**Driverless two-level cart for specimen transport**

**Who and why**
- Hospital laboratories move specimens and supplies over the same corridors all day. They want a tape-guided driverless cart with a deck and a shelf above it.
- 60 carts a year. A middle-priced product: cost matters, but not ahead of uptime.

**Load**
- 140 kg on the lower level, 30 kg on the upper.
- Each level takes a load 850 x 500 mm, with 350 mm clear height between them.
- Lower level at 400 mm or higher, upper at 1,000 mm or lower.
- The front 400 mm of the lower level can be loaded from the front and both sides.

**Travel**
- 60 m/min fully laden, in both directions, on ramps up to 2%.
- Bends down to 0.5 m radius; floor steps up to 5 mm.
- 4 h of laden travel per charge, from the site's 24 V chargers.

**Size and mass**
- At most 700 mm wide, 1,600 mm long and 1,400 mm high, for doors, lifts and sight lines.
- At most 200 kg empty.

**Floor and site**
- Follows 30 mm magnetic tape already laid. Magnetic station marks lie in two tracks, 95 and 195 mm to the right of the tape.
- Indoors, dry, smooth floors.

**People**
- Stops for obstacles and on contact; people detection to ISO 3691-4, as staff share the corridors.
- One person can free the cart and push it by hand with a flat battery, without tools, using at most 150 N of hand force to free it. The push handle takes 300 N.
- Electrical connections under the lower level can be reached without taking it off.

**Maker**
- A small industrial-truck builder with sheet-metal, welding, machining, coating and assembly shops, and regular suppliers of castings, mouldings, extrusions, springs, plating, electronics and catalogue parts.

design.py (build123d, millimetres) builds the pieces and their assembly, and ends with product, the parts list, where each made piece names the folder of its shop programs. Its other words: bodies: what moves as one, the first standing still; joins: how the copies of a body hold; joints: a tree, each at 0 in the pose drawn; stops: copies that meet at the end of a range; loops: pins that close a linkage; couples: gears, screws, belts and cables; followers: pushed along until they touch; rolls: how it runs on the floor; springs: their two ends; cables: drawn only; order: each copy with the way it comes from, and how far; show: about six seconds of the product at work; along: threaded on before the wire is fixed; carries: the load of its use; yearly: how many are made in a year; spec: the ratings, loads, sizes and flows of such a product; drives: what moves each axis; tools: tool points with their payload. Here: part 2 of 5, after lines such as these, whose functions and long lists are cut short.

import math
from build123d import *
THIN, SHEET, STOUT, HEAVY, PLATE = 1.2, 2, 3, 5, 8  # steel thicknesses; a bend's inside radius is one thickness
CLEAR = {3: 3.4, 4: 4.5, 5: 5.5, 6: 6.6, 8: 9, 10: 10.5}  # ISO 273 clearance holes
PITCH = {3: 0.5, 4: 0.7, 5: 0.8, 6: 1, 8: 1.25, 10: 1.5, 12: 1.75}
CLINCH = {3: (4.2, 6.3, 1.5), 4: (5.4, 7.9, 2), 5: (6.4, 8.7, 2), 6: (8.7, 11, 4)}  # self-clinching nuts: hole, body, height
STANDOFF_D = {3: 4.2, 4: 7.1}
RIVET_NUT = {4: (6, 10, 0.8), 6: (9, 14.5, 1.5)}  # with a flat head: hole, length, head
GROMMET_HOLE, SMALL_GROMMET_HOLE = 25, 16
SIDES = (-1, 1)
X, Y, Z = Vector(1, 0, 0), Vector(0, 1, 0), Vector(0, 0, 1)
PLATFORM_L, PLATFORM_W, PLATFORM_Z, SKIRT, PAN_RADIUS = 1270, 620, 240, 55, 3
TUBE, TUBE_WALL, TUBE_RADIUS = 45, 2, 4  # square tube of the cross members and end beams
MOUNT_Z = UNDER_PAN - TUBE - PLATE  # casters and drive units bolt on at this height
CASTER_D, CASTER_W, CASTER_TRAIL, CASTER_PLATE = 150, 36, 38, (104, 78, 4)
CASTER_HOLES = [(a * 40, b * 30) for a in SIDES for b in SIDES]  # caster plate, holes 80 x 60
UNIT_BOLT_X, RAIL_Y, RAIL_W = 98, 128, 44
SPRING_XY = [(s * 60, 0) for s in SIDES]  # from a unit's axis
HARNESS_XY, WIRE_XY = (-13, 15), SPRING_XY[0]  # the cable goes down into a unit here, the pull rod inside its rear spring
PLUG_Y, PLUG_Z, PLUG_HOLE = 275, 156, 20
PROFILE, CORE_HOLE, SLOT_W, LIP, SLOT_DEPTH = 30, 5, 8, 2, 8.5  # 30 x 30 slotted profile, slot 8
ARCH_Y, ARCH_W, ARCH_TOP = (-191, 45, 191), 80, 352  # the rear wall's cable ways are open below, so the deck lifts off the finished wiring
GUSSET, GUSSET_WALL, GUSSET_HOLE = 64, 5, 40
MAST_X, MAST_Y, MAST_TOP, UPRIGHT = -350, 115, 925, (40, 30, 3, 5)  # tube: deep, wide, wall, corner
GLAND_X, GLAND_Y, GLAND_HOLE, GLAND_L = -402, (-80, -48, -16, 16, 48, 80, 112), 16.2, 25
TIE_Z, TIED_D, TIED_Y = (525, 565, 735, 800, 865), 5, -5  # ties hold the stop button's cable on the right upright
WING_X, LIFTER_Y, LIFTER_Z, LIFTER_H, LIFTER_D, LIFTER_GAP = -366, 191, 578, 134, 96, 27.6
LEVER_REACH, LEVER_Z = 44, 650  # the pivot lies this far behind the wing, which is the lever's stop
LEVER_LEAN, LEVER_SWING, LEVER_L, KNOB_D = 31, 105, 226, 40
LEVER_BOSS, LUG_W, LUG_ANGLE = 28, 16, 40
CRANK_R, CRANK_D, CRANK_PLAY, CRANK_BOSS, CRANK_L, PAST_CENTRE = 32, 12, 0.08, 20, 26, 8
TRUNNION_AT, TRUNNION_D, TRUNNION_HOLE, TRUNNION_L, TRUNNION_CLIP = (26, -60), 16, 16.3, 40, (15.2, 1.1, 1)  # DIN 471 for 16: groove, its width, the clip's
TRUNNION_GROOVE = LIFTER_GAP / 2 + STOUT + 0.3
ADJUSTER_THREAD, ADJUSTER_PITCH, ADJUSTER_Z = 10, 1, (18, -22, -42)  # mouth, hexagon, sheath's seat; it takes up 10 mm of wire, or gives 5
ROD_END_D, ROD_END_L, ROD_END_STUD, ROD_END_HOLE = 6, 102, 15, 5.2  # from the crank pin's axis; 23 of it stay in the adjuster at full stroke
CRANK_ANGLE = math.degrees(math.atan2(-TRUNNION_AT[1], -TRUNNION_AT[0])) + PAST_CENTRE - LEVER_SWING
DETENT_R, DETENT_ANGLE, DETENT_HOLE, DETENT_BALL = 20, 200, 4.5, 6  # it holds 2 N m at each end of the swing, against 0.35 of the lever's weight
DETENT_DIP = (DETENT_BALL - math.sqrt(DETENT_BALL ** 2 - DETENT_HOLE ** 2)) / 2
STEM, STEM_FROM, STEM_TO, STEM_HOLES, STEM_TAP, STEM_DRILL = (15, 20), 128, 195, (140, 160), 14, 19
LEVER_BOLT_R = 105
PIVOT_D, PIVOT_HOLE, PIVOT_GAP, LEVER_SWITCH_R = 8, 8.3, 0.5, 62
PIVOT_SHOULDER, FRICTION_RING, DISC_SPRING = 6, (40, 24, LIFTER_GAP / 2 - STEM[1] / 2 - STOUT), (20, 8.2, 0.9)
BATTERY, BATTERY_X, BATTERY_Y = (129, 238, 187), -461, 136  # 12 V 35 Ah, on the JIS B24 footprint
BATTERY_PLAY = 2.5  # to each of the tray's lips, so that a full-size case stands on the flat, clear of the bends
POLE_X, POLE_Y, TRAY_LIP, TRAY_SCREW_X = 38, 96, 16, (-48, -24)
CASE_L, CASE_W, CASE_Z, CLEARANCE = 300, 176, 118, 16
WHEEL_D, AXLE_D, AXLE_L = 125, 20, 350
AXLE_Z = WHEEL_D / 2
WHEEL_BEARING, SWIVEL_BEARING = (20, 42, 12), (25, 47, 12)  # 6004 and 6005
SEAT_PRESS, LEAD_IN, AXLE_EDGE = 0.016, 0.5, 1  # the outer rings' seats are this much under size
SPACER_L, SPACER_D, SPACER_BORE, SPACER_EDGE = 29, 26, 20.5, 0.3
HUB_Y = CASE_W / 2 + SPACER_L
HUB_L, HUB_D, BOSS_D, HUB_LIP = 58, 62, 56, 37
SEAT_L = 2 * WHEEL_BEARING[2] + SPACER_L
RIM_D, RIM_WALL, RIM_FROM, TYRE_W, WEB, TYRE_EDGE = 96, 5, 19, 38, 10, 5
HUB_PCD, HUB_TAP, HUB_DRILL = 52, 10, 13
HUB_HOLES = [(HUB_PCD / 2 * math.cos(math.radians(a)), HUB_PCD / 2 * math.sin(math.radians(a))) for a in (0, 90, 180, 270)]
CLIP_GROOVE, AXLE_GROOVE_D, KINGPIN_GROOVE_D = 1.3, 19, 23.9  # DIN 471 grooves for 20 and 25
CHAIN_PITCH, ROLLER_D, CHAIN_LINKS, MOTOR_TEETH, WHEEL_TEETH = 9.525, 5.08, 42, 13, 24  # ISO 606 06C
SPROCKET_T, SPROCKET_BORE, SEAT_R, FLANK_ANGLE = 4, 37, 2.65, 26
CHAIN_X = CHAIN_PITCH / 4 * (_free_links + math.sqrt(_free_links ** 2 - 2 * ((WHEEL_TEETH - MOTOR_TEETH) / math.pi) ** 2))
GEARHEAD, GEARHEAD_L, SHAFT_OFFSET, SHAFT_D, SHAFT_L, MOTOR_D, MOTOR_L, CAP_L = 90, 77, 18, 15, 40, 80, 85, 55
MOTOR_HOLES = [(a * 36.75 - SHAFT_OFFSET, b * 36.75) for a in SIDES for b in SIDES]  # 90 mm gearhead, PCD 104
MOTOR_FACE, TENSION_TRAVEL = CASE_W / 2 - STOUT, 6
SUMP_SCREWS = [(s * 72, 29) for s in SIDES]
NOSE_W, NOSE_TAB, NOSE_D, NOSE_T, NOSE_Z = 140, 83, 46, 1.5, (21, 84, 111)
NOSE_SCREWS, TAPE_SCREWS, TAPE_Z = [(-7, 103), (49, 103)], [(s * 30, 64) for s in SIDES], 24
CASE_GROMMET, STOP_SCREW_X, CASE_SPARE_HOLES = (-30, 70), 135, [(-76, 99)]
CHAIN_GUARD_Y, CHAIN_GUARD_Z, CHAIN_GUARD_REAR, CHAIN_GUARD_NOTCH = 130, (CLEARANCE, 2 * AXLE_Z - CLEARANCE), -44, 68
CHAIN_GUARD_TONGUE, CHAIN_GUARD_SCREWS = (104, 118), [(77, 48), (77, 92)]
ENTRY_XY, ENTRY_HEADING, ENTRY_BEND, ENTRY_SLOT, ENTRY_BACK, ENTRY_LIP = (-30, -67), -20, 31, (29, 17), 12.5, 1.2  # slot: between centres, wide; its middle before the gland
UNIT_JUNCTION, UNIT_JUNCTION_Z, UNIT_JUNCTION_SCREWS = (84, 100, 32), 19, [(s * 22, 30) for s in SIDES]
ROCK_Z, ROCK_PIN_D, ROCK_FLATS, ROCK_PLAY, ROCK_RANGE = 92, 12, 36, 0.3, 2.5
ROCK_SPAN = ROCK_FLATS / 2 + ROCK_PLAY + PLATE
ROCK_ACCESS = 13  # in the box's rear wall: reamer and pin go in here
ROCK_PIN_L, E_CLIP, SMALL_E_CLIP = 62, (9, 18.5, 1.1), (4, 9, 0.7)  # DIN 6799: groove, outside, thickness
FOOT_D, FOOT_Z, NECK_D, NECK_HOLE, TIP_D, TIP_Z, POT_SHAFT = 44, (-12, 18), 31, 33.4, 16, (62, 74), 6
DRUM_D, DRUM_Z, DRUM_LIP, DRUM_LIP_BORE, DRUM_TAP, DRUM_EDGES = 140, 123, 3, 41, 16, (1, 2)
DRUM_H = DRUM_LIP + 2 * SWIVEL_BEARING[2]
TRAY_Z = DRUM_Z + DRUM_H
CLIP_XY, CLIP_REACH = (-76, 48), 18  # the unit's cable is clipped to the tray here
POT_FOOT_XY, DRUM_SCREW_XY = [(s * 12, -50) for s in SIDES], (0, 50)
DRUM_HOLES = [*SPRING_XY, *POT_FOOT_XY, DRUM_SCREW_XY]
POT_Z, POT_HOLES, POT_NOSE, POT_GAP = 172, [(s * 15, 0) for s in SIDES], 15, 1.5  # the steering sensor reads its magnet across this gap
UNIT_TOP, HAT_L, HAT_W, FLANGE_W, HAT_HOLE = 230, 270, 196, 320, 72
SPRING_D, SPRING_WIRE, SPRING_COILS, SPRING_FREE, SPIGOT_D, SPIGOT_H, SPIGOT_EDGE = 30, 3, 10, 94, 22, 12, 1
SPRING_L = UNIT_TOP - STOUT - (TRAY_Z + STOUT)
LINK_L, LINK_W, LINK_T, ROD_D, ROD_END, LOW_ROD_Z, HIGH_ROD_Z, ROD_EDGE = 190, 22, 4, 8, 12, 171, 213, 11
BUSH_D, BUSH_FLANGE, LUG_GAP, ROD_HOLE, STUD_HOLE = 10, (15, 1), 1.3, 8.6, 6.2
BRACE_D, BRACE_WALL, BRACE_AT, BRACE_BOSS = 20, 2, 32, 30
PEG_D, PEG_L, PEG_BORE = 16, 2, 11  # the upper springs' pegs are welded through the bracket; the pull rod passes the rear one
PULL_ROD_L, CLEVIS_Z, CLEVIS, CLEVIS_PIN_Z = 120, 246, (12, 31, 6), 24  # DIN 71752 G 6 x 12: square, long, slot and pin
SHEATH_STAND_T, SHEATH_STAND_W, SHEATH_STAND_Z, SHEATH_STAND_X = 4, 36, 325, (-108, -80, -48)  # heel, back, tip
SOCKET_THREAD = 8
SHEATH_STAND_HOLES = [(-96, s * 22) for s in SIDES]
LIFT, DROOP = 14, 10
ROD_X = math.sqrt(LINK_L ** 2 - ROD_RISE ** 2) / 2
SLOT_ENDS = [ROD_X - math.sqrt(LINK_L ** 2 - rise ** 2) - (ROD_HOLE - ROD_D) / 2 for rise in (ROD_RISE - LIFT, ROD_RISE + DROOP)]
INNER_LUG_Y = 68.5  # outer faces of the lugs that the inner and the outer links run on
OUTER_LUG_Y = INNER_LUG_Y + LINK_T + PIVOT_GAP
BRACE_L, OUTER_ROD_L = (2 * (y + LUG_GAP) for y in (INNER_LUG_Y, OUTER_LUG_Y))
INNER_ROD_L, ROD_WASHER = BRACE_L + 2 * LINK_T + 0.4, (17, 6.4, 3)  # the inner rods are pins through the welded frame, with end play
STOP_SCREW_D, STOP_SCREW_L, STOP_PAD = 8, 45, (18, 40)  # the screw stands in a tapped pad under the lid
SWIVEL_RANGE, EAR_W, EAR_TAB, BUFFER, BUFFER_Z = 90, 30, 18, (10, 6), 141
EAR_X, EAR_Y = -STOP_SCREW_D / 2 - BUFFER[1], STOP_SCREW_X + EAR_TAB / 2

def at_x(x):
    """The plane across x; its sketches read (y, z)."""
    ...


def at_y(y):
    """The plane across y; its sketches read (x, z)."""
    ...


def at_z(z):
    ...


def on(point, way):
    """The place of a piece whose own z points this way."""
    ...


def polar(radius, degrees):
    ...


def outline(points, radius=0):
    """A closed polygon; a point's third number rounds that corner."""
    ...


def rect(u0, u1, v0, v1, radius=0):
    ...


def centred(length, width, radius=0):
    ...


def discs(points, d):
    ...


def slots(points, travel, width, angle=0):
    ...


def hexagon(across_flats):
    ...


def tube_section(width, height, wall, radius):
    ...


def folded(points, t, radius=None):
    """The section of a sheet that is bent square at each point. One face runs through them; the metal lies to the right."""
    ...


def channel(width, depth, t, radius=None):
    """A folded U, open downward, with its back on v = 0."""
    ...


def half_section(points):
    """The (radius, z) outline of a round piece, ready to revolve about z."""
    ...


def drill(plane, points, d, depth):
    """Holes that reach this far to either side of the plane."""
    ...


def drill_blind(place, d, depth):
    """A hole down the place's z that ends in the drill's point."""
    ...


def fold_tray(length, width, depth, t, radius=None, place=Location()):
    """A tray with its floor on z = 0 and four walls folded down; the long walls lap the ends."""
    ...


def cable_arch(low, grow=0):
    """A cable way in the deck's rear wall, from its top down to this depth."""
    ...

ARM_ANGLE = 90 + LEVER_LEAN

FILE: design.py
def make_lifter_side():
    """Origin: the lever's pivot."""
    low = LIFTER_Z - LEVER_Z
    rear, high = LEVER_REACH - LIFTER_D, low + LIFTER_H
    with BuildPart() as side:
        extrude(outline([(rear, low, 4), (LEVER_REACH, low), (LEVER_REACH, high), (rear, high, 4)]), STOUT)
        drill(at_z(0), [(0, 0)], PIVOT_HOLE, STOUT)
        drill(at_z(0), [TRUNNION_AT], TRUNNION_HOLE, STOUT)
    return side.part


def make_lifter_inner_side():
    with BuildPart() as side:
        add(make_lifter_side())
        drill(at_z(0), [polar(LEVER_SWITCH_R, ARM_ANGLE)], 8, STOUT)
        drill(at_z(0), [polar(DETENT_R, DETENT_ANGLE)], 10, STOUT)
    return side.part


def make_trunnion():
    """It turns, greased, in the lifter's sides; the cable's adjuster is screwed through it."""
    r, end, (groove, width, _) = TRUNNION_D / 2, TRUNNION_L / 2, TRUNNION_CLIP
    half = [(r, TRUNNION_GROOVE), (groove / 2, TRUNNION_GROOVE), (groove / 2, TRUNNION_GROOVE + width), (r, TRUNNION_GROOVE + width), (r, end - LEAD_IN), (r - LEAD_IN, end), (0, end)]
    with BuildPart() as trunnion:
        revolve(half_section([(x, -z) for x, z in half[::-1]] + half), Axis.Z)
        drill(at_x(0), [(0, 0)], ADJUSTER_THREAD, TRUNNION_D)
    return trunnion.part


def make_crank_pin():
    """It turns, greased, in the lever's cheeks; the cable's rod end passes through it, and comes out when one nut is off."""
    with BuildPart() as pin:
        extrude(discs([(0, 0)], CRANK_D - CRANK_PLAY), CRANK_L / 2, both=True)
        chamfer(pin.edges().filter_by(GeomType.CIRCLE), LEAD_IN)
        drill(at_x(0), [(0, 0)], ROD_END_HOLE, CRANK_D)
    return pin.part


def make_lever_cheek():
    """Origin: its pivot. Two lugs meet the wing, one at each end of the swing."""
    lug = (LEVER_REACH - LUG_W / 2) / math.cos(math.radians(LUG_ANGLE))
    with BuildPart() as cheek:
        with BuildSketch():
            Circle(LEVER_BOSS)
            for reach, width, angle in ((lug, LUG_W, LUG_ANGLE), (lug, LUG_W, -LUG_ANGLE - LEVER_SWING), (CRANK_R, CRANK_BOSS, CRANK_ANGLE)):
                with Locations(polar(reach / 2, angle)):
                    SlotCenterToCenter(reach, width, rotation=angle)
        extrude(amount=STOUT)
        extrude(Rot(0, 0, ARM_ANGLE) * outline([(0, -19), (115, -19, 60), (178, -9, 5), (178, 9, 5), (115, 19, 60), (0, 19)]), STOUT)
        drill(at_z(0), [(0, 0)], 6, STOUT)
        drill(at_z(0), [polar(CRANK_R, CRANK_ANGLE)], CRANK_D, STOUT)
        drill(at_z(0), [polar(LEVER_BOLT_R, ARM_ANGLE)], CLEAR[8], STOUT)
        drill(at_z(0), [polar(DETENT_R, DETENT_ANGLE - swing) for swing in (0, LEVER_SWING)], DETENT_HOLE, STOUT)
        drill(at_z(0), [polar(r, ARM_ANGLE) for r in STEM_HOLES], CLEAR[5], STOUT)
    return cheek.part


def make_lever_stem():
    """Along x, from the lever's pivot."""
    with BuildPart() as stem:
        extrude(at_x(STEM_FROM) * centred(*STEM), STEM_TO - STEM_FROM)
        drill(at_z(0), [(r, 0) for r in STEM_HOLES], CLEAR[5], STEM[1])
        drill_blind(on((STEM_TO, 0, 0), X), 6.8, STEM_DRILL)
        drill(at_x(STEM_TO), [(0, 0)], 8, STEM_TAP)
    return stem.part


# ================================================================ battery mount
def make_battery_tray():
    """Origin: middle of its underside."""
    margin = 2 * (BATTERY_PLAY + SHEET)
    with BuildPart() as tray:
        fold_tray(2 * BATTERY_Y + BATTERY[1] + margin, BATTERY[0] + margin, TRAY_LIP, SHEET, place=Rot(180, 0, 90))
        drill(at_z(0), [(x, 0) for x in TRAY_SCREW_X], CLEAR[4], SHEET)
        drill(at_z(0), [(0, 0)], CLEAR[6], SHEET)
    return tray.part


def make_battery_strap():
    with BuildPart() as strap:
        extrude(at_y(0) * folded([(17, 18), (17, 0), (-17, 0), (-17, 18)], STOUT), 110, both=True)
        drill(at_z(0), [(0, 0)], CLEAR[6], STOUT)
    return strap.part


# ================================================================ drive unit (origin on the floor under the swivel axis)
ENTRY = Pos(*ENTRY_XY, CASE_Z) * Rot(0, 0, ENTRY_HEADING)  # on the lid, over the gland; the cable arrives along its x


def make_drive_box():
    motor_x = CHAIN_X - SHAFT_OFFSET
    notch = MOTOR_D + TENSION_TRAVEL + 4
    with BuildPart() as box:
        fold_tray(CASE_L, CASE_W, CASE_Z - CLEARANCE, STOUT, place=Pos(0, 0, CASE_Z))
        for s in SIDES:  # each side wall carries one motor and lets the other's cap out
            wall, end = at_y(s * CASE_W / 2), at_x(s * CASE_L / 2)
            cuts = [slots([(s * (CHAIN_X + x), AXLE_Z + z) for x, z in MOTOR_HOLES], TENSION_TRAVEL, CLEAR[6]),
                    slots([(s * CHAIN_X, AXLE_Z)], TENSION_TRAVEL, 36),
                    Pos(-s * motor_x, 0) * outline([(-notch / 2, 0), (notch / 2, 0), (notch / 2, AXLE_Z + 43, 40), (-notch / 2, AXLE_Z + 43, 40)])]
            for cut in cuts:
                extrude(wall * cut, STOUT, both=True, mode=Mode.SUBTRACT)
            drill(wall, [(-s * 27, 99)], 14, STOUT)  # a look at the rocking pin
            drill(end, [(s * y, z) for y, z in NOSE_SCREWS], CLINCH[5][0], STOUT)
            drill(end, [(s * y, z) for y, z in CHAIN_GUARD_SCREWS], CLINCH[4][0], STOUT)
            drill(end, SUMP_SCREWS + [(s * y, z) for y, z in CASE_SPARE_HOLES], CLEAR[4], STOUT)
            drill(end, [(s * CASE_GROMMET[0], CASE_GROMMET[1])], SMALL_GROMMET_HOLE, STOUT)
        drill(at_y(0), [(0, AXLE_Z)], AXLE_D, CASE_W)
        drill(at_z(CASE_Z), [(0, 0)], NECK_HOLE, STOUT)
        extrude(ENTRY * slots([(-ENTRY_BACK, 0)], *ENTRY_SLOT), -STOUT, mode=Mode.SUBTRACT)
        drill(at_y(-CASE_W / 2), UNIT_JUNCTION_SCREWS, CLEAR[4], STOUT)
        drill(at_z(CASE_Z), [(STOP_SCREW_X, 0)], CLEAR[STOP_SCREW_D], STOUT)
        drill(at_x(-CASE_L / 2), [(0, ROCK_Z)], ROCK_ACCESS, STOUT)
    return box.part


def make_stop_pad():
    with BuildPart() as pad:
        extrude(centred(*STOP_PAD, 2), HEAVY)
        drill(at_z(0), [(0, 0)], STOP_SCREW_D, HEAVY)
    return pad.part


def make_bottom_cover():
    half = CASE_L / 2 - STOUT
    with BuildPart() as cover:
        section = [(half, CLEARANCE + 22), (half, CLEARANCE), (-half, CLEARANCE), (-half, CLEARANCE + 22)]
        extrude(at_y(0) * folded(section, THIN), MOTOR_FACE - 1, both=True)
        drill(at_x(0), SUMP_SCREWS, CLINCH[4][0], CASE_L)
    return cover.part


def make_chain_wall():
    """It closes the guard's rear end, and holds its tongue. Its top falls away from the unit's cable."""
    wall, out, (low, high), (near, far) = CASE_W / 2, CHAIN_GUARD_Y, CHAIN_GUARD_Z, CHAIN_GUARD_TONGUE
    with BuildPart() as plate:
        extrude(at_x(CHAIN_GUARD_REAR - 1) * outline([(wall, low), (out, low, 4), (out, high + 4, 4), (wall + 12, high + 4), (wall, high - 8)]), -SHEET)
        extrude(at_x(CHAIN_GUARD_REAR - 1) * rect(near - 0.4, far + 0.4, high - SHEET - 0.4, high + 0.4), -SHEET, mode=Mode.SUBTRACT)
    return plate.part


def make_chain_guard():
    """A channel round the chain, notched for the wheel's hub; its end folds round on to the box's end wall."""
    inner, out, (low, high), rear = CASE_W / 2 + 2, CHAIN_GUARD_Y, CHAIN_GUARD_Z, CHAIN_GUARD_REAR
    end, corner = CASE_L / 2 + SHEET, 2 * SHEET
    with BuildPart() as guard:
        extrude(at_x(rear) * folded([(inner, high), (out, high), (out, low), (inner, low)], SHEET), end - corner - rear)
        extrude(at_z(low + corner) * folded([(end - 20, out), (end, out), (end, inner)], SHEET), high - low - 2 * corner)
        extrude(at_x(CASE_L / 2) * rect(71.5, inner + 5, 40, high - corner), SHEET)  # clear of the bottom cover's screw and the sensor bracket
        extrude(at_z(high) * rect(rear - 7, rear + 5, *CHAIN_GUARD_TONGUE), -SHEET)
        extrude(at_y(out) * slots([(rear, AXLE_Z)], -2 * rear, CHAIN_GUARD_NOTCH), SHEET, both=True, mode=Mode.SUBTRACT)
        drill(at_x(CASE_L / 2), CHAIN_GUARD_SCREWS, CLEAR[4], SHEET)
    return guard.part


def make_rocker_lug():
    top = CASE_Z - STOUT - ROCK_Z
    with BuildPart() as lug:
        extrude(at_x(0) * outline([(-30, top), (-13, -14, 10), (13, -14, 10), (30, top)]), PLATE / 2, both=True)
        drill(at_x(0), [(0, 0)], ROCK_PIN_D, PLATE)
    return lug.part


def make_sensor_bracket():
    """Origin: on the floor under the box's end wall."""
    low, step, high = NOSE_Z
    with BuildPart() as bracket:
        extrude(at_y(0) * folded([(NOSE_T, high), (NOSE_T, step), (NOSE_D, step), (NOSE_D, low)], NOSE_T), NOSE_W / 2, both=True)
        extrude(at_z(low) * rect(0, 3 * NOSE_T + 1, -NOSE_W / 2, NOSE_W / 2 - NOSE_TAB), high - low, mode=Mode.SUBTRACT)
        extrude(at_x(0) * slots(NOSE_SCREWS, 5, CLEAR[5], 90), NOSE_T, mode=Mode.SUBTRACT)
        drill(at_x(NOSE_D), TAPE_SCREWS, CLEAR[3], NOSE_T)
        drill(at_z(step), [(NOSE_D / 2 + 2, s * 11) for s in SIDES], CLEAR[6], NOSE_T)  # for a cable tie
    return bracket.part


AXLE_GROOVE = HUB_Y + SEAT_L + 0.35  # the play takes up the folded, coated box's width


def make_axle():
    """Bought ground to h6, which slides into the bearings and the box's reamed holes."""
    r, groove, end = AXLE_D / 2, AXLE_GROOVE_D / 2, AXLE_L / 2
    half = [(r, AXLE_GROOVE), (groove, AXLE_GROOVE), (groove, AXLE_GROOVE + CLIP_GROOVE), (r, AXLE_GROOVE + CLIP_GROOVE), (r, end - AXLE_EDGE), (r - AXLE_EDGE, end), (0, end)]
    with BuildPart() as axle:
        revolve(half_section([(x, -z) for x, z in half[::-1]] + half), Axis.Z)
    return axle.part


def bush(outer, bore, length, edge=0):
    with BuildPart() as ring:
        extrude(discs([(0, 0)], outer), length)
        if edge:
            chamfer(ring.edges().filter_by(GeomType.CIRCLE), edge)
        drill(at_z(0), [(0, 0)], bore, length)
    return ring.part


def make_wheel_spacer():
    return bush(SPACER_D, SPACER_BORE, SPACER_L, SPACER_EDGE)


# the dishes between hub and rim stay as cast: (radius, z, fillet)
WEB_Z, RIM_INSIDE, CAST_HUB = RIM_FROM + (TYRE_W - WEB) / 2, RIM_D / 2 - RIM_WALL, HUB_D / 2 + 2
DISH_INNER = [(CAST_HUB, RIM_FROM - 2), (CAST_HUB + 0.6, WEB_Z, 3), (RIM_INSIDE - 0.6, WEB_Z, 3), (RIM_INSIDE, RIM_FROM)]
DISH_OUTER = [(RIM_INSIDE, RIM_FROM + TYRE_W), (RIM_INSIDE - 1, WEB_Z + WEB, 3), (BOSS_D / 2 + 1, WEB_Z + WEB, 3), (BOSS_D / 2, HUB_L)]


def make_wheel_centre():
    """Origin: middle of the face that the sprocket sits on."""
    seat, rim = (WHEEL_BEARING[1] - SEAT_PRESS) / 2, RIM_D / 2
    with BuildPart() as centre:
        revolve(half_section([(seat + LEAD_IN, 0), (HUB_D / 2, 0), (HUB_D / 2, RIM_FROM - 2), *DISH_INNER, (rim, RIM_FROM), (rim, RIM_FROM + TYRE_W), *DISH_OUTER,
                              (HUB_LIP / 2, HUB_L), (HUB_LIP / 2, SEAT_L), (seat, SEAT_L), (seat, LEAD_IN)]), Axis.Z)
        for x, y in HUB_HOLES:
            drill_blind(on((x, y, 0), -Z), 5 - PITCH[5], HUB_DRILL)
        drill(at_z(0), HUB_HOLES, 5, HUB_TAP)
    return centre.part


def make_tyre():
    low, high = RIM_FROM, RIM_FROM + TYRE_W
    with BuildPart() as tyre:
        revolve(half_section([(RIM_D / 2, low), (WHEEL_D / 2, low, TYRE_EDGE), (WHEEL_D / 2, high, TYRE_EDGE), (RIM_D / 2, high)]), Axis.Z)
    return tyre.part


def pitch_radius(teeth):
    return CHAIN_PITCH / 2 / math.sin(math.pi / teeth)


def tip_radius(teeth):
    return round(pitch_radius(teeth) + 2.4, 1)


def sprocket_outline(teeth):
    """A roller's seat and two straight flanks in each gap; one gap lies on +x."""
    apex = pitch_radius(teeth) - SEAT_R / math.sin(math.radians(FLANK_ANGLE))
    reach = tip_radius(teeth) + 1 - apex
    spread = reach * math.tan(math.radians(FLANK_ANGLE))
    gap = outline([(apex, 0, SEAT_R), (apex + reach, -spread), (apex + reach, spread)])
    with BuildSketch() as sketch:
        Circle(tip_radius(teeth))
        with PolarLocations(0, teeth):
            add(gap, mode=Mode.SUBTRACT)
    return sketch.sketch


def make_wheel_sprocket():
    with BuildPart() as sprocket:
        extrude(sprocket_outline(WHEEL_TEETH), SPROCKET_T)
        drill(at_z(0), [(0, 0)], SPROCKET_BORE, SPROCKET_T)
        drill(at_z(0), HUB_HOLES, CLEAR[5], SPROCKET_T)
    return sprocket.part


JOURNAL_Z = DRUM_Z + DRUM_LIP - ROCK_Z
KINGPIN_GROOVE = TRAY_Z - ROCK_Z
KINGPIN_SET_Z, POT_BORE = TIP_Z[1] - 5, (6.1, 12)


def kingpin_points():
    """Its outside as (radius, z), from the tip down."""
    journal, tip = SWIVEL_BEARING[0] / 2, TIP_D / 2
    return [(tip - 0.5, TIP_Z[1]), (tip, TIP_Z[1] - 0.5), (tip, TIP_Z[0] + 1), (journal - 1, TIP_Z[0] + 1), (journal, TIP_Z[0]),
            (journal, JOURNAL_Z), (NECK_D / 2, JOURNAL_Z), (NECK_D / 2, FOOT_Z[1]), (FOOT_D / 2, FOOT_Z[1]), (FOOT_D / 2, FOOT_Z[0])]


def make_kingpin():
    """Origin: where the rocking pin crosses it."""
    with BuildPart() as pin:
        revolve(half_section([(0, TIP_Z[1]), *kingpin_points(), (0, FOOT_Z[0])]), Axis.Z)
        revolve(Plane.XZ * rect(KINGPIN_GROOVE_D / 2, NECK_D, KINGPIN_GROOVE, KINGPIN_GROOVE + CLIP_GROOVE), Axis.Z, mode=Mode.SUBTRACT)
        for s in SIDES:
            extrude(at_x(s * ROCK_FLATS / 2) * rect(-FOOT_D, FOOT_D, *FOOT_Z), s * FOOT_D, mode=Mode.SUBTRACT)
        drill(at_x(0), [(0, 0)], ROCK_PIN_D, FOOT_D)
        drill_blind(Pos(0, 0, TIP_Z[1]), *POT_BORE)
        drill(at_x(TIP_D / 2), [(0, KINGPIN_SET_Z)], 4, TIP_D / 2)
    return pin.part


ROCK_GROOVE, ROCK_GROOVE_W, ROCK_PIN_FIT, ROCK_PIN_EDGE = ROCK_SPAN + 0.5, E_CLIP[2] + 0.05, 0.04, 0.8


def make_rocker_pin():
    r, groove, end, width = (ROCK_PIN_D - ROCK_PIN_FIT) / 2, E_CLIP[0] / 2, ROCK_PIN_L / 2, ROCK_GROOVE_W
    half = [(r, ROCK_GROOVE), (groove, ROCK_GROOVE), (groove, ROCK_GROOVE + width), (r, ROCK_GROOVE + width), (r, end - ROCK_PIN_EDGE), (r - ROCK_PIN_EDGE, end), (0, end)]
    with BuildPart() as pin:
        revolve(half_section([(x, -z) for x, z in half[::-1]] + half), Axis.Z)
    return pin.part


def make_swivel_drum():
    r, seat, (low, high) = DRUM_D / 2, (SWIVEL_BEARING[1] - SEAT_PRESS) / 2, DRUM_EDGES
    with BuildPart() as drum:
        revolve(half_section([(DRUM_LIP_BORE / 2, 0), (r - low, 0), (r, low), (r, DRUM_H - high), (r - high, DRUM_H), (seat + LEAD_IN, DRUM_H), (seat, DRUM_H - LEAD_IN),
                              (seat, DRUM_LIP), (DRUM_LIP_BORE / 2, DRUM_LIP)]), Axis.Z)
        drill(at_z(0), DRUM_HOLES, 6 - PITCH[6], DRUM_H)
        drill(at_z(DRUM_H), DRUM_HOLES, 6, DRUM_TAP)
    return drum.part


def rod_slot(z):
    """The rear rod slides here, greased; one end of the slot limits the wheels' droop."""
    return slots([(sum(SLOT_ENDS) / 2, z)], SLOT_ENDS[1] - SLOT_ENDS[0], ROD_HOLE)


def make_suspension_tray():
    top, floor = LOW_ROD_Z + ROD_EDGE, INNER_LUG_Y - 3 * STOUT - 1
    with BuildPart() as tray:
        extrude(at_z(TRAY_Z) * rect(-110, 104, -floor, floor), STOUT)
        for rear, front, y in ((62, 104, INNER_LUG_Y), (-110, -72, OUTER_LUG_Y)):
            extrude(at_x(rear) * folded([(y, top), (y, TRAY_Z), (-y, TRAY_Z), (-y, top)], STOUT), front - rear)
        # after a quarter turn the lid's upright screw meets the buffer on one of these ears' tabs
        heel = EAR_X - 2 * STOUT
        extrude(at_z(TRAY_Z) * rect(heel - EAR_W, heel, -EAR_Y, EAR_Y), STOUT)
        for s in SIDES:
            extrude(at_y(s * STOP_SCREW_X) * folded([(heel - STOUT, TRAY_Z + STOUT), (EAR_X, TRAY_Z + STOUT), (EAR_X, BUFFER_Z - BUFFER[0] / 2 - 1)], STOUT), EAR_TAB / 2, both=True)
        drill(at_y(0), [(ROD_X, LOW_ROD_Z)], BUSH_D, HAT_W)
        extrude(at_y(0) * rod_slot(LOW_ROD_Z), HAT_W, both=True, mode=Mode.SUBTRACT)
        drill(at_z(TRAY_Z), [(0, 0)], DRUM_LIP_BORE, STOUT)
        drill(at_z(TRAY_Z), DRUM_HOLES, CLEAR[6], STOUT)
        drill(at_z(TRAY_Z), [CLIP_XY], CLINCH[5][0], STOUT)
    return tray.part


def make_top_bracket():
    half, end, corner = HAT_W / 2, HAT_L / 2, 2 * STOUT
    foot, sill, lug_end, eave = MOUNT_Z - STOUT, HIGH_ROD_Z - 14, HIGH_ROD_Z - ROD_EDGE, UNIT_TOP - corner
    with BuildPart() as bracket:
        hat = [(-FLANGE_W / 2, MOUNT_Z), (-half, MOUNT_Z), (-half, UNIT_TOP), (half, UNIT_TOP), (half, MOUNT_Z), (FLANGE_W / 2, MOUNT_Z)]
        extrude(at_x(-end) * folded(hat, STOUT), HAT_L - corner)
        chamfer(bracket.edges().filter_by(Axis.Z).filter_by(lambda e: abs(e.center().Y) > FLANGE_W / 2 - 1), 12)
        for s in SIDES:
            # windows for the rods' nuts; the lugs are folded down from their metal
            for rear, front, y in ((56, end, OUTER_LUG_Y), (-120, -66, INNER_LUG_Y)):
                extrude(at_z(eave - 1) * rect(rear, front, s * (y - corner - STOUT), s * HAT_W), corner + 1, mode=Mode.SUBTRACT)
            for rear, front in ((56, 116), (-120, -66)):
                extrude(at_y(s * half) * outline([(rear, eave), (rear, sill, 6), (front, sill, 6), (front, eave)]), STOUT, both=True, mode=Mode.SUBTRACT)
            # a slot, open below, for the links' pivot screw
            extrude(at_y(s * half) * outline([(-12, foot), (12, foot), (12, 214, 11), (-12, 214, 11)]), 2 * STOUT, both=True, mode=Mode.SUBTRACT)
        extrude(at_z(eave) * rect(-end, corner - end, STOUT - INNER_LUG_Y, INNER_LUG_Y - STOUT), corner, mode=Mode.SUBTRACT)  # room for the rear wall's bend
        for rear, front, y in ((74, 112, OUTER_LUG_Y), (-114, -74, INNER_LUG_Y)):
            extrude(at_x(rear) * folded([(-y, lug_end), (-y, UNIT_TOP), (y, UNIT_TOP), (y, lug_end)], STOUT), front - rear)
        # end walls; the front one is arched over the tray
        extrude(at_y(0) * folded([(end - 20, UNIT_TOP), (end, UNIT_TOP), (end, eave - 2)], STOUT), OUTER_LUG_Y - corner - STOUT, both=True)
        arch = [(-94, eave - 1), (-94, MOUNT_Z + 1), (-82, MOUNT_Z + 1), (-70, 205, 14), (70, 205, 14), (82, MOUNT_Z + 1), (94, MOUNT_Z + 1), (94, eave - 1)]
        extrude(at_x(end) * outline(arch), -STOUT)
        extrude(at_y(0) * folded([(-end, MOUNT_Z + 5), (-end, UNIT_TOP), (15 - end, UNIT_TOP)], STOUT), INNER_LUG_Y - corner - STOUT, both=True)
        drill(at_y(0), [(ROD_X, HIGH_ROD_Z)], BUSH_D, OUTER_LUG_Y)
        extrude(at_y(0) * rod_slot(HIGH_ROD_Z), INNER_LUG_Y, both=True, mode=Mode.SUBTRACT)
        drill(at_z(UNIT_TOP), [(0, 0)], HAT_HOLE, STOUT)
        drill(at_z(UNIT_TOP), SPRING_XY, PEG_D + 0.3, STOUT)
        drill(at_z(UNIT_TOP), SHEATH_STAND_HOLES, CLINCH[6][0], STOUT)
        drill(at_y(0), [(-127.5, 208)], CLEAR[6], HAT_W)
        drill(at_z(foot), [(a * UNIT_BOLT_X, b * RAIL_Y) for a in SIDES for b in SIDES], CLEAR[8], STOUT)
        drill(at_z(foot), [(x, s * (FLANGE_W / 2 - 9)) for x in (-UNIT_BOLT_X, 0, UNIT_BOLT_X) for s in SIDES], CLEAR[4], STOUT)
    return bracket.part


def make_inner_link():
    with BuildPart() as link:
        extrude(slots([(0, 0)], LINK_L, LINK_W), LINK_T)
        extrude(discs([(BRACE_AT, 0)], BRACE_BOSS), LINK_T)
        drill(at_z(0), [(s * LINK_L / 2, 0) for s in SIDES], PIVOT_HOLE, LINK_T)
        drill(at_z(0), [(0, 0)], 6, LINK_T)
        drill(at_z(0), [(BRACE_AT, 0)], 10, LINK_T)  # drains the brace
    return link.part


def make_link_brace():
    return bush(BRACE_D, BRACE_D - 2 * BRACE_WALL, BRACE_L)


def make_outer_link():
    with BuildPart() as link:
        extrude(slots([(0, 0)], LINK_L, LINK_W), LINK_T)
        drill(at_z(0), [(s * LINK_L / 2, 0) for s in SIDES], STUD_HOLE, LINK_T)
        drill(at_z(0), [(0, 0)], PIVOT_HOLE, LINK_T)
    return link.part


def rod(length):
    """A cross rod with an M6 stud beyond each shoulder; its nuts clamp an outer link, or a washer beside an inner one."""
    end = length / 2 + ROD_END
    half = [(ROD_D / 2, length / 2), (3, length / 2), (3, end - 0.7), (2.3, end), (0, end)]
    with BuildPart() as bar:
        revolve(half_section([(x, -z) for x, z in half[::-1]] + half), Axis.Z)
    return bar.part


def make_inner_rod():
    return rod(INNER_ROD_L)


def make_outer_rod():
    return rod(OUTER_ROD_L)


def make_spring():
    return bush(SPRING_D, SPRING_D - 2 * SPRING_WIRE, SPRING_L)


def make_spring_spigot():
    return bush(SPIGOT_D, CLEAR[6], SPIGOT_H, SPIGOT_EDGE)


def make_spring_peg():
    r = SPIGOT_D / 2
    with BuildPart() as peg:
        revolve(half_section([(0, -PEG_L), (PEG_D / 2, -PEG_L), (PEG_D / 2, 0), (r, 0), (r, SPIGOT_H - SPIGOT_EDGE), (r - SPIGOT_EDGE, SPIGOT_H), (0, SPIGOT_H)]), Axis.Z)
        drill(at_z(0), [(0, 0)], PEG_BORE, SPIGOT_H)
    return peg.part


def make_sheath_stand():
    """The sheath bears on it with 495 N, which is 93 MPa in its back."""
    t, (heel, back, tip), foot = SHEATH_STAND_T, SHEATH_STAND_X, UNIT_TOP + SHEATH_STAND_T
    with BuildPart() as stand:
        extrude(at_y(0) * folded([(heel + t, foot), (back, foot), (back, SHEATH_STAND_Z), (tip, SHEATH_STAND_Z)], t), SHEATH_STAND_W / 2, both=True)
        extrude(at_z(UNIT_TOP) * rect(heel, back - t - 2, -30, 30, 3), t)
        drill(at_z(UNIT_TOP), SHEATH_STAND_HOLES, CLEAR[6], t)
        extrude(at_z(SHEATH_STAND_Z) * slots([(tip, 0)], 2 * (tip - WIRE_XY[0]), SOCKET_THREAD + 0.4), -t, mode=Mode.SUBTRACT)
    return stand.part


def make_pot_bracket():
    foot = TRAY_Z + STOUT + SHEET
    with BuildPart() as bracket:
        extrude(at_x(0) * folded([(-58, foot), (-36, foot), (-36, POT_Z), (16, POT_Z)], SHEET), 22, both=True)
        drill(at_z(foot), POT_FOOT_XY, CLEAR[6], SHEET)
        drill(at_z(POT_Z), [(0, 0)], POT_NOSE + 0.3, SHEET)
        drill(at_z(POT_Z), POT_HOLES, CLINCH[3][0], SHEET)
    return bracket.part

# ================================================================ standard parts
# every screw that has no locking nut goes in with medium thread locker
STANDARD = {
    "Caster bolt": "ISO4762 M8x12", "Unit bolt": "ISO4762 M8x12", "Mast bolt": "ISO4762 M8x20", "Handle bolt": "ISO4762 M8x16",
    "Beam screw": "ISO4762 M6x12", "Pan nut": "CLINCH M6", "Bumper screw": "ISO4762 M5x10", "Scanner screw": "ISO7380 M4x8", "Guard screw": "ISO7380 M4x10",
    "Marker bolt": "ISO4762 M6x10", "Marker screw": "ISO7380 M4x10", "Junction screw": "ISO7380 M4x8", "Small pan nut": "CLINCH M4",
    "Head nut": "CLINCH M4", "Box nut": "CLINCH M4", "Switch box nut": "CLINCH M4", "Photo sensor nut": "CLINCH M3", "Pot nut": "CLINCH M3", "Sensor bracket nut": "CLINCH M5",
    "Cable clip nut": "CLINCH M5", "Cable clip screw": "ISO7380 M5x8", "Pivot nut": "ISO4035 M6", "Detent nut": "ISO4032 M10",
    "Frame screw": "ISO4762 M6x35", "Leg screw": "ISO4762 M6x35", "Foot screw": "ISO4762 M6x16", "Post screw": "ISO4762 M6x35",
    "Shelf frame screw": "ISO4762 M6x35", "Post top screw": "ISO4762 M6x35", "Cover screw": "ISO7380 M4x8", "Shelf screw": "ISO7380 M4x8", "Gusset screw": "ISO4762 M6x12",
    "Socket bolt": "ISO4762 M6x40", "Socket nut": "ISO7040 M6", "Stay nut": "CLINCH M5",
    "Stay screw": "ISO7380 M5x8", "Box bolt": "ISO4762 M6x20", "Box cover screw": "ISO7380 M4x8", "Device standoff": "STANDOFF M4x8", "Device screw": "ISO7380 M4x8",
    "Board standoff": "STANDOFF M3x12", "Board screw": "ISO7380 M3x6", "Plug screw": "ISO4762 M3x20",
    "Head screw": "ISO7380 M4x6", "Panel screw": "ISO7380 M5x6", "Panel nut": "CLINCH M5", "Hatch screw": "ISO7380 M4x10", "Box side screw": "ISO7380 M4x6",
    "Stand screw": "ISO7380 M4x6", "Keypad screw": "ISO7380 M4x8", "Switch box screw": "ISO7380 M4x6", "Horn screw": "ISO7380 M4x8",
    "Radio screw": "ISO7380 M4x8", "Photo sensor screw": "ISO4762 M3x35", "Tower screw": "ISO7380 M4x10", "Tower nut": "ISO4035 M12",
    "Stem screw": "ISO4762 M5x35", "Stem nut": "ISO4032 M5", "Lever bolt": "ISO4017 M8x35", "Lever nut": "ISO4032 M8", "Rod end nut": "ISO7040 M5",
    "Pull rod": f"ROD M6x{PULL_ROD_L}", "Spigot nut": "ISO4032 M6", "Clevis nut": "ISO4035 M6", "Clevis clip": "DIN6799 4",
    "Sheath stand screw": "ISO4762 M6x12", "Sheath stand nut": "CLINCH M6", "Sheath socket nut": "ISO4035 M8", "Unit junction screw": "ISO7380 M4x10",
    "Tray screw": "ISO7380 M4x6", "Strap rod": "ROD M6x220", "Strap nut": "ISO7040 M6", "Pole nut": "ISO4032 M6",
    "Motor bolt": "ISO4017 M6x16", "Motor washer": "ISO7089 M6", "Sprocket screw": "ISO7380 M5x12", "Sprocket set screw": "ISO4026 M5x5",
    "Chain guard nut": "CLINCH M4", "Chain guard screw": "ISO7380 M4x8",
    "Bottom cover nut": "CLINCH M4", "Bottom cover screw": "ISO7380 M4x8", "Sensor bracket screw": "ISO7380 M5x8", "Tape sensor screw": "ISO7380 M3x8",
    "Rocker clip": "DIN6799 9", "Stop screw": f"ISO4762 M{STOP_SCREW_D}x{STOP_SCREW_L}", "Stop screw nut": "ISO4035 M8", "Drum screw": "ISO4762 M6x16", "Spigot screw": "ISO4762 M6x25",
    "Pot screw": "ISO7380 M3x6", "Pot set screw": "ISO4026 M4x5", "Link nut": "ISO4035 M6",
    "Inner rod nut": "ISO7040 M6", "Outer rod nut": "ISO7040 M6",
}
ACROSS_FLATS = {3: 5.5, 4: 7, 5: 8, 6: 10, 8: 13, 10: 16, 12: 18}
CAP_HEAD, BUTTON_HEAD, KEY = {3: 5.5, 4: 7, 5: 8.5, 6: 10, 8: 13}, {3: 5.7, 4: 7.6, 5: 9.5}, {3: 2.5, 4: 3, 5: 4, 6: 5, 8: 6}
WASHER_T = 1.6
NUT_HEIGHT = {"ISO4032": {5: 4.7, 6: 5.2, 8: 6.8, 10: 8.4}, "ISO4035": {6: 3, 8: 4, 12: 6}, "ISO7040": {5: 4.7, 6: 5.2}}


def standard(name):
    """The standard part of that name in STANDARD, along z."""
    kind, size = STANDARD[name].split()
    d, length = [*map(int, size.lstrip("M").split("x")), 0][:2]
    with BuildPart() as part:
        if kind in ("ISO4762", "ISO7380", "ISO4017", "ISO4026", "ROD"):
            extrude(discs([(0, 0)], d), -length)
        if kind == "ISO4762":
            extrude(discs([(0, 0)], CAP_HEAD[d]), d)
            extrude(at_z(d) * hexagon(KEY[d]), -d / 2, mode=Mode.SUBTRACT)
        elif kind == "ISO7380":
            r = BUTTON_HEAD[d] / 2
            revolve(half_section([(0, 0), (r, 0), (r, 0.1 * d), (0.8 * r, 0.36 * d), (0.45 * r, 0.55 * d), (0, 0.55 * d)]), Axis.Z)
            extrude(at_z(0.55 * d) * hexagon(0.6 * d), -0.3 * d, mode=Mode.SUBTRACT)
        elif kind == "ISO4017":
            extrude(hexagon(ACROSS_FLATS[d]), 2 * d / 3)
        elif kind == "ISO4026":
            extrude(hexagon(d / 2), -d / 2, mode=Mode.SUBTRACT)
        elif kind in NUT_HEIGHT:
            extrude(hexagon(ACROSS_FLATS[d]), NUT_HEIGHT[kind][d])
            if kind == "ISO7040":
                high, r = NUT_HEIGHT[kind][d], ACROSS_FLATS[d] / 2
                revolve(half_section([(0, high), (0.94 * r, high), (0.8 * r, high + 0.3 * d), (0, high + 0.3 * d)]), Axis.Z)
        elif kind == "CLINCH":
            extrude(discs([(0, 0)], CLINCH[d][0]), -0.9)
            extrude(discs([(0, 0)], CLINCH[d][1]), CLINCH[d][2])
        elif kind == "STANDOFF":
            extrude(discs([(0, 0)], STANDOFF_D[d]), length)
        elif kind == "ISO7089":
            extrude(discs([(0, 0)], 2 * d), WASHER_T)
            drill(at_z(0), [(0, 0)], d + 0.4, 2)
        elif kind == "DIN6799":
            _, outside, t = E_CLIP if d == E_CLIP[0] else SMALL_E_CLIP
            extrude(discs([(0, 0)], outside), t)
            drill(at_z(0), [(0, 0)], d, 2)
            extrude(rect(0, outside, -0.42 * d, 0.42 * d), 2, mode=Mode.SUBTRACT)
        if kind in (*NUT_HEIGHT, "CLINCH", "STANDOFF"):
            drill(at_z(0), [(0, 0)], d, 20)
    return part.part


def turned(points):
    """A round bought part from its (radius, z) outline."""
    with BuildPart() as part:
        revolve(half_section(points), Axis.Z)
    return part.part


def bearing_ring(bearing, outer):
    bore, outside, width = bearing
    split = bore + 7
    inner, rim = ((split + 0.6) / 2, outside / 2) if outer else (bore / 2, split / 2)
    return turned([(inner, 0, 0.6), (rim, 0, 0.6), (rim, width, 0.6), (inner, width, 0.6)])


def circlip(groove, t=1.2):
    """DIN 471, with its two eyes."""
    with BuildPart() as clip:
        extrude(discs([(-0.6, 0)], groove + 4.4), t)
        extrude(discs([(groove / 2 + 1.6, s * 3) for s in SIDES], 4.4), t)
        drill(at_z(0), [(0, 0)], groove, 2)
        extrude(rect(0, groove, -0.7, 0.7), 2, mode=Mode.SUBTRACT)
    return clip.part


def grommet(hole, t):
    """It sits in a sheet that lies from z = 0 to t."""
    r, lip, bore = hole / 2, hole / 2 + 1.2, hole / 2 - 3
    return turned([(bore, -2), (lip, -2, 1), (lip, 0), (r, 0), (r, t), (lip, t), (lip, t + 2, 1), (bore, t + 2)])


def snap_plug(hole, head, height, length):
    """A head on z = 0, and a barb that catches behind 2 mm of sheet."""
    r = hole / 2 - 0.05
    return turned([(0, height), (head / 2, height, 0.7 * height), (head / 2, 0), (r, 0), (r, -SHEET), (r + 0.4, -SHEET), (r, -SHEET - 2), (r, -length), (0, -length)])


def make_blind_plug():
    with BuildPart() as plug:
        add(snap_plug(PLUG_HOLE, 26, 3, 6))
        drill(at_z(-6), [(0, 0)], PLUG_HOLE - 2, 6)
    return plug.part


def hex_fitting(flats, height, bore, stud=(0, 0), collar=(0, 0)):
    """A hexagon on z = 0, with a threaded stud below and a round collar, each as (diameter, length)."""
    with BuildPart() as fitting:
        extrude(hexagon(flats), height)
        if stud[0]:
            extrude(discs([(0, 0)], stud[0]), -stud[1])
        if collar[0]:
            extrude(discs([(0, 0)], collar[0]), collar[1])
        if bore:
            drill(at_z(0), [(0, 0)], bore, 40)
    return fitting.part


def shoulder_screw(shoulder):
    """DIN 923 M6. Origin: on the end of its shoulder."""
    top = shoulder + 3.1
    with BuildPart() as screw:
        revolve(half_section([(0, -9), (3, -9), (3, 0), (PIVOT_D / 2, 0), (PIVOT_D / 2, shoulder), (6.5, shoulder), (6.5, top), (0, top)]), Axis.Z)
        extrude(at_z(top) * centred(14, 1.6), -1.6, mode=Mode.SUBTRACT)
    return screw.part


def rivet_nut(d):
    """Knurled; its counterbore, and the bulge that setting raises behind the wall, are left off."""
    hole, length, head = RIVET_NUT[d]
    rim = 0.72 * hole
    return turned([(d / 2, head), (rim, head), (rim, 0), (hole / 2 + 0.02, 0), (hole / 2 + 0.02, -length), (d / 2, -length)])


def make_deck_grommet():
    """Self-gripping edge trim, pushed on round a cable way; its jaws are a little closer than the sheet. Origin: at the way's top."""
    low, bite = ARCH_TOP - PLATFORM_Z - PLATE - 2, 0.25
    with BuildPart() as trim:
        extrude(at_z(-THIN) * cable_arch(low, 7), 3 * THIN)
        extrude(at_z(bite) * cable_arch(low + 1, 8), THIN - 2 * bite, mode=Mode.SUBTRACT)
        extrude(cable_arch(low), THIN)
        extrude(at_z(-THIN) * cable_arch(low + 1, -2), 3 * THIN, mode=Mode.SUBTRACT)
    return trim.part


def make_cable_tie():
    """Origin: on the upright's axis."""
    deep, wide, _, corner = UPRIGHT
    lead = [(deep / 2 + TIED_D / 2 + 0.1, TIED_Y)]
    with BuildPart() as tie:
        for grow, mode in ((1, Mode.ADD), (0, Mode.SUBTRACT)):
            extrude(centred(deep + 2 * grow, wide + 2 * grow, corner + grow), 2.4, both=True, mode=mode)
            extrude(discs(lead, TIED_D + 0.4 + 2 * grow), 2.4, both=True, mode=mode)
        extrude(rect(deep / 2 + 0.5, deep / 2 + 5, 3, 9), 3.5, both=True)
    return tie.part


def make_pivot_spring():
    """Two disc springs, rim to rim, as fitted."""
    (outer, inner, t), high = DISC_SPRING, PIVOT_SHOULDER - STOUT - FRICTION_RING[2]
    return turned([(inner / 2, 0), (outer / 2, high / 2 - t), (outer / 2, high / 2 + t), (inner / 2, high), (inner / 2, high - t), (outer / 2 - t, high / 2), (inner / 2, t)])


def make_rod_bush():
    """Origin: under its flange, which lies between lug and link."""
    bore, seat, rim = ROD_D / 2 + 0.03, BUSH_D / 2 + 0.03, BUSH_FLANGE[0] / 2
    return turned([(bore, BUSH_FLANGE[1]), (rim, BUSH_FLANGE[1]), (rim, 0), (seat, 0), (seat, -STOUT), (bore, -STOUT)])


DETENT_GAP = 0.5


def make_detent():
    """Origin: on the lever's cheek."""
    with BuildPart() as body:
        extrude(at_z(DETENT_GAP) * discs([(0, 0)], 10), 19)
        drill(at_z(DETENT_GAP), [(0, 0)], DETENT_BALL + 0.1, DETENT_BALL)
        extrude(at_z(DETENT_GAP + 19) * hexagon(5), -4, mode=Mode.SUBTRACT)
    return body.part


def make_detent_ball():
    with BuildPart() as ball:
        with Locations((0, 0, DETENT_BALL / 2 - DETENT_DIP)):
            Sphere(DETENT_BALL / 2)
    return ball.part


WIRE_D, SHEATH_D, SOCKET_FLOOR, SOCKET_STUD, EYE_L, EYE_BORE, LOCK_NUT_H = 2.5, 6, 5, 12, 26, 6.5, 5
SHEATH_GUIDE = DROOP + LIFT + 7  # the bore for each end of the sheath is this deep, as all the cable's slack may gather at either
CLEVIS_GROOVE = CLEVIS[0] + 0.3  # from under the pin's head


def make_sheath_socket():
    """The sheath floats in it while the unit rides the floor, and seats when the lever pulls."""
    with BuildPart() as socket:
        add(hex_fitting(13, SOCKET_FLOOR, 3, (SOCKET_THREAD, SOCKET_STUD), (10, SOCKET_FLOOR + SHEATH_GUIDE)))
        extrude(at_z(SOCKET_FLOOR) * discs([(0, 0)], SHEATH_D + 0.4), 40, mode=Mode.SUBTRACT)
    return socket.part


def make_lever_adjuster():
    """Origin: on the trunnion's axis. The rod end slides in it; the sheath floats in its lower end, and seats when the lever pulls."""
    mouth, flats, seat = ADJUSTER_Z
    end = seat - SHEATH_GUIDE
    with BuildPart() as adjuster:
        extrude(at_z(end) * discs([(0, 0)], ADJUSTER_THREAD), mouth - end)
        extrude(at_z(flats) * hexagon(13), -6)
        drill(at_z(mouth), [(0, 0)], ROD_END_D + 0.1, mouth - seat - 2)
        drill(at_z(end), [(0, 0)], SHEATH_D + 0.4, seat - end)
        drill(at_z(seat), [(0, 0)], 3, 3)
    return adjuster.part


def make_rod_end():
    """Swaged on the wire. Origin: on the crank pin's axis; its shoulder lies under the pin."""
    r, shoulder = ROD_END_D / 2, -(CRANK_D - CRANK_PLAY) / 2
    return turned([(0, -ROD_END_L), (r - LEAD_IN, -ROD_END_L), (r, LEAD_IN - ROD_END_L), (r, shoulder), (2.5, shoulder), (2.5, ROD_END_STUD), (0, ROD_END_STUD)])


def make_clevis():
    """Origin: on its foot; the pin lies along y."""
    square, length, slot = CLEVIS
    with BuildPart() as clevis:
        extrude(discs([(0, 0)], 10), square)
        extrude(at_y(0) * outline([(-square / 2, 9), (square / 2, 9), (square / 2, length, 4), (-square / 2, length, 4)]), square / 2, both=True)
        extrude(at_z(square) * centred(square, slot), length, mode=Mode.SUBTRACT)
        drill(at_y(0), [(0, CLEVIS_PIN_Z)], slot, square)
        drill(at_z(0), [(0, 0)], 6, square)
    return clevis.part


def make_clevis_pin():
    """Origin: under its head."""
    r, groove, near, far = CLEVIS[2] / 2 - 0.03, SMALL_E_CLIP[0] / 2, -CLEVIS_GROOVE, -CLEVIS_GROOVE - SMALL_E_CLIP[2] - 0.05
    return turned([(0, 2), (4.5, 2), (4.5, 0), (r, 0), (r, near), (groove, near), (groove, far), (r, far), (r, far - 1.5), (r - LEAD_IN, far - 2), (0, far - 2)])


def make_wire_eye():
    """Origin: middle of its eye, which hangs loose on the clevis pin, so that the wire is not bent at its swage."""
    with BuildPart() as eye:
        extrude(at_y(0) * discs([(0, 0)], 14), 2.5, both=True)
        extrude(discs([(0, 0)], 4.8), EYE_L)
        drill(at_y(0), [(0, 0)], EYE_BORE, CLEVIS[2])
    return eye.part


UNIT_CABLE_D, CLIP_T = 10, 1.5


def make_cable_clip():
    """Origin: under its screw; the cable runs along x."""
    r = UNIT_CABLE_D / 2 + CLIP_T
    with BuildPart() as clip:
        extrude(at_x(0) * rect(-CLIP_REACH, 6, 0, CLIP_T), 6, both=True)
        extrude(at_x(0) * discs([(-CLIP_REACH, r + 0.1)], 2 * r), 6, both=True)
        drill(at_x(0), [(-CLIP_REACH, r + 0.1)], UNIT_CABLE_D, 6)
        drill(at_z(0), [(0, 0)], CLEAR[5], CLIP_T)
    return clip.part


def make_pole_cap():
    """It covers the nut and grips the stud above it; the leads' ring lugs are left off."""
    return turned([(6.2, 0), (12, 0), (12, 14, 4), (2.96, 14), (2.96, 5.6), (6.2, 5.6)])


def make_gland():
    with BuildPart() as gland:
        revolve(half_section([(0, -8), (8, -8), (8, 5.5), (10.6, 5.5), (10.6, 20), (7.6, GLAND_L), (0, GLAND_L)]), Axis.Z)
        extrude(hexagon(19), 3.5)
        drill(at_z(0), [(0, 0)], 10.4, 30)
    return gland.part


def slot_nut(thread):
    """For slot 8. Origin: on the profile's face; x along the slot."""
    with BuildPart() as nut:
        extrude(at_x(0) * outline([(-6.6, -6), (6.6, -6), (6.6, -LIP), (3.9, -LIP), (3.9, -0.6), (-3.9, -0.6), (-3.9, -LIP), (-6.6, -LIP)]), 7, both=True)
        drill(at_z(0), [(0, 0)], thread, 7)
    return nut.part


def make_gusset():
    """Die-cast corner bracket. Origin: in the corner under the rail."""
    with BuildPart() as gusset:
        extrude(at_y(0) * outline([(0, 0), (GUSSET, 0), (GUSSET, -GUSSET_WALL), (GUSSET_WALL, -GUSSET), (0, -GUSSET)]), 14, both=True)
        extrude(at_y(0) * rect(GUSSET_WALL, GUSSET, -GUSSET, -GUSSET_WALL), 11, both=True, mode=Mode.SUBTRACT)
        drill(at_z(0), [(GUSSET_HOLE, 0)], CLEAR[6], GUSSET_WALL)
        drill(at_x(0), [(0, -GUSSET_HOLE)], CLEAR[6], GUSSET_WALL)
    return gusset.part


def make_rail_cap():
    """Its peg is ribbed, and drawn as the ribs lie when pressed in."""
    with BuildPart() as cap:
        extrude(centred(PROFILE, PROFILE, 2), THIN)
        extrude(discs([(0, 0)], CORE_HOLE + 0.08), -8)
    return cap.part


def tube_plug(width, height, head):
    """Its ribs stand 1 mm over the tube's bore, and are drawn as they lie when pressed in."""
    with BuildPart() as plug:
        extrude(centred(width, height, TUBE_RADIUS), head)
        extrude(tube_section(width - 2 * TUBE_WALL + 0.06, height - 2 * TUBE_WALL + 0.06, 1.5, TUBE_RADIUS - TUBE_WALL), -12)
    return plug.part


# ================================================================ bought units
FORK_Y, CROWN_Z, CASTER_RIM = 22, 156, 122
CASTER_BEAD = [(CASTER_RIM / 2, 13), (CASTER_RIM / 2 - 6, 7)]


def make_caster_plate():
    """The caster's origin is on the floor under its swivel."""
    under = MOUNT_Z - CASTER_PLATE[2]
    with BuildPart() as plate:
        extrude(at_z(under) * centred(*CASTER_PLATE[:2], 8), CASTER_PLATE[2])
        drill(at_z(under), CASTER_HOLES, CLEAR[8], CASTER_PLATE[2])
        revolve(half_section([(0, under), (30, under), (35, 173, 2), (35, 170), (8, 170), (8, CROWN_Z), (0, CROWN_Z)]), Axis.Z)
    return plate.part


def make_caster_fork():
    top, hub = CROWN_Z + 3.2, (-CASTER_TRAIL, CASTER_D / 2)
    with BuildPart() as fork:
        extrude(at_x(-60) * (Pos(0, top) * channel(2 * FORK_Y + 6.4, 100, 3.2)), 92)
        extrude(at_y(0) * outline([(-58, top + 1), (-53, 58, 14), (-30, 58, 14), (-5, 118, 90), (30, 150), (30, top + 1)]), 30, both=True, mode=Mode.INTERSECT)
        revolve(half_section([(0, top), (25, top), (36, 165, 2), (36, 169.8), (0, 169.8)]), Axis.Z)
        drill(at_z(top), [(0, 0)], 16.1, 20)
        extrude(at_y(0) * discs([hub], 12), FORK_Y + 4, both=True)
        for s in SIDES:
            extrude(at_y(s * (FORK_Y + 3.2)) * (Pos(*hub) * hexagon(17)), 7, s * Y)
    return fork.part


def make_caster_wheel():
    """Two pressed discs, riveted together."""
    half = [(6.05, FORK_Y - 0.3), (17, FORK_Y - 0.3), (20, 12), (30, 7), (50, 7), (56, 16), (CASTER_RIM / 2, 16), *CASTER_BEAD]
    with BuildPart() as wheel:
        revolve(half_section(half + [(r, -z) for r, z in half[::-1]]), Axis.Z)
        with PolarLocations(41, 8):
            Hole(3.5)
    return wheel.part


def make_caster_tyre():
    half = [(CASTER_D / 2, CASTER_W / 2, 9), (CASTER_RIM / 2, CASTER_W / 2), *CASTER_BEAD]
    return turned(half + [(r, -z, *edge) for r, z, *edge in half[::-1]])


MOTOR_LEAD = (-SHAFT_OFFSET - MOTOR_D / 2 - 8, 0, -GEARHEAD_L - 20)


def make_gearmotor():
    """Origin: where the shaft leaves the gearhead's face."""
    middle = at_z(0).location * Pos(-SHAFT_OFFSET, 0)
    with BuildPart() as motor:
        extrude(middle * centred(GEARHEAD, GEARHEAD, 7), -GEARHEAD_L)
        extrude(middle * discs([(0, 0)], MOTOR_D), -GEARHEAD_L - MOTOR_L)
        extrude(discs([(0, 0)], 34), 5)
        extrude(at_x(MOTOR_LEAD[0]) * discs([MOTOR_LEAD[1:]], 14), 12)
        drill(at_z(0), [(0, 0)], SHAFT_D + 0.1, 20)
        drill(at_z(0), MOTOR_HOLES, 6, 15)
    return motor.part
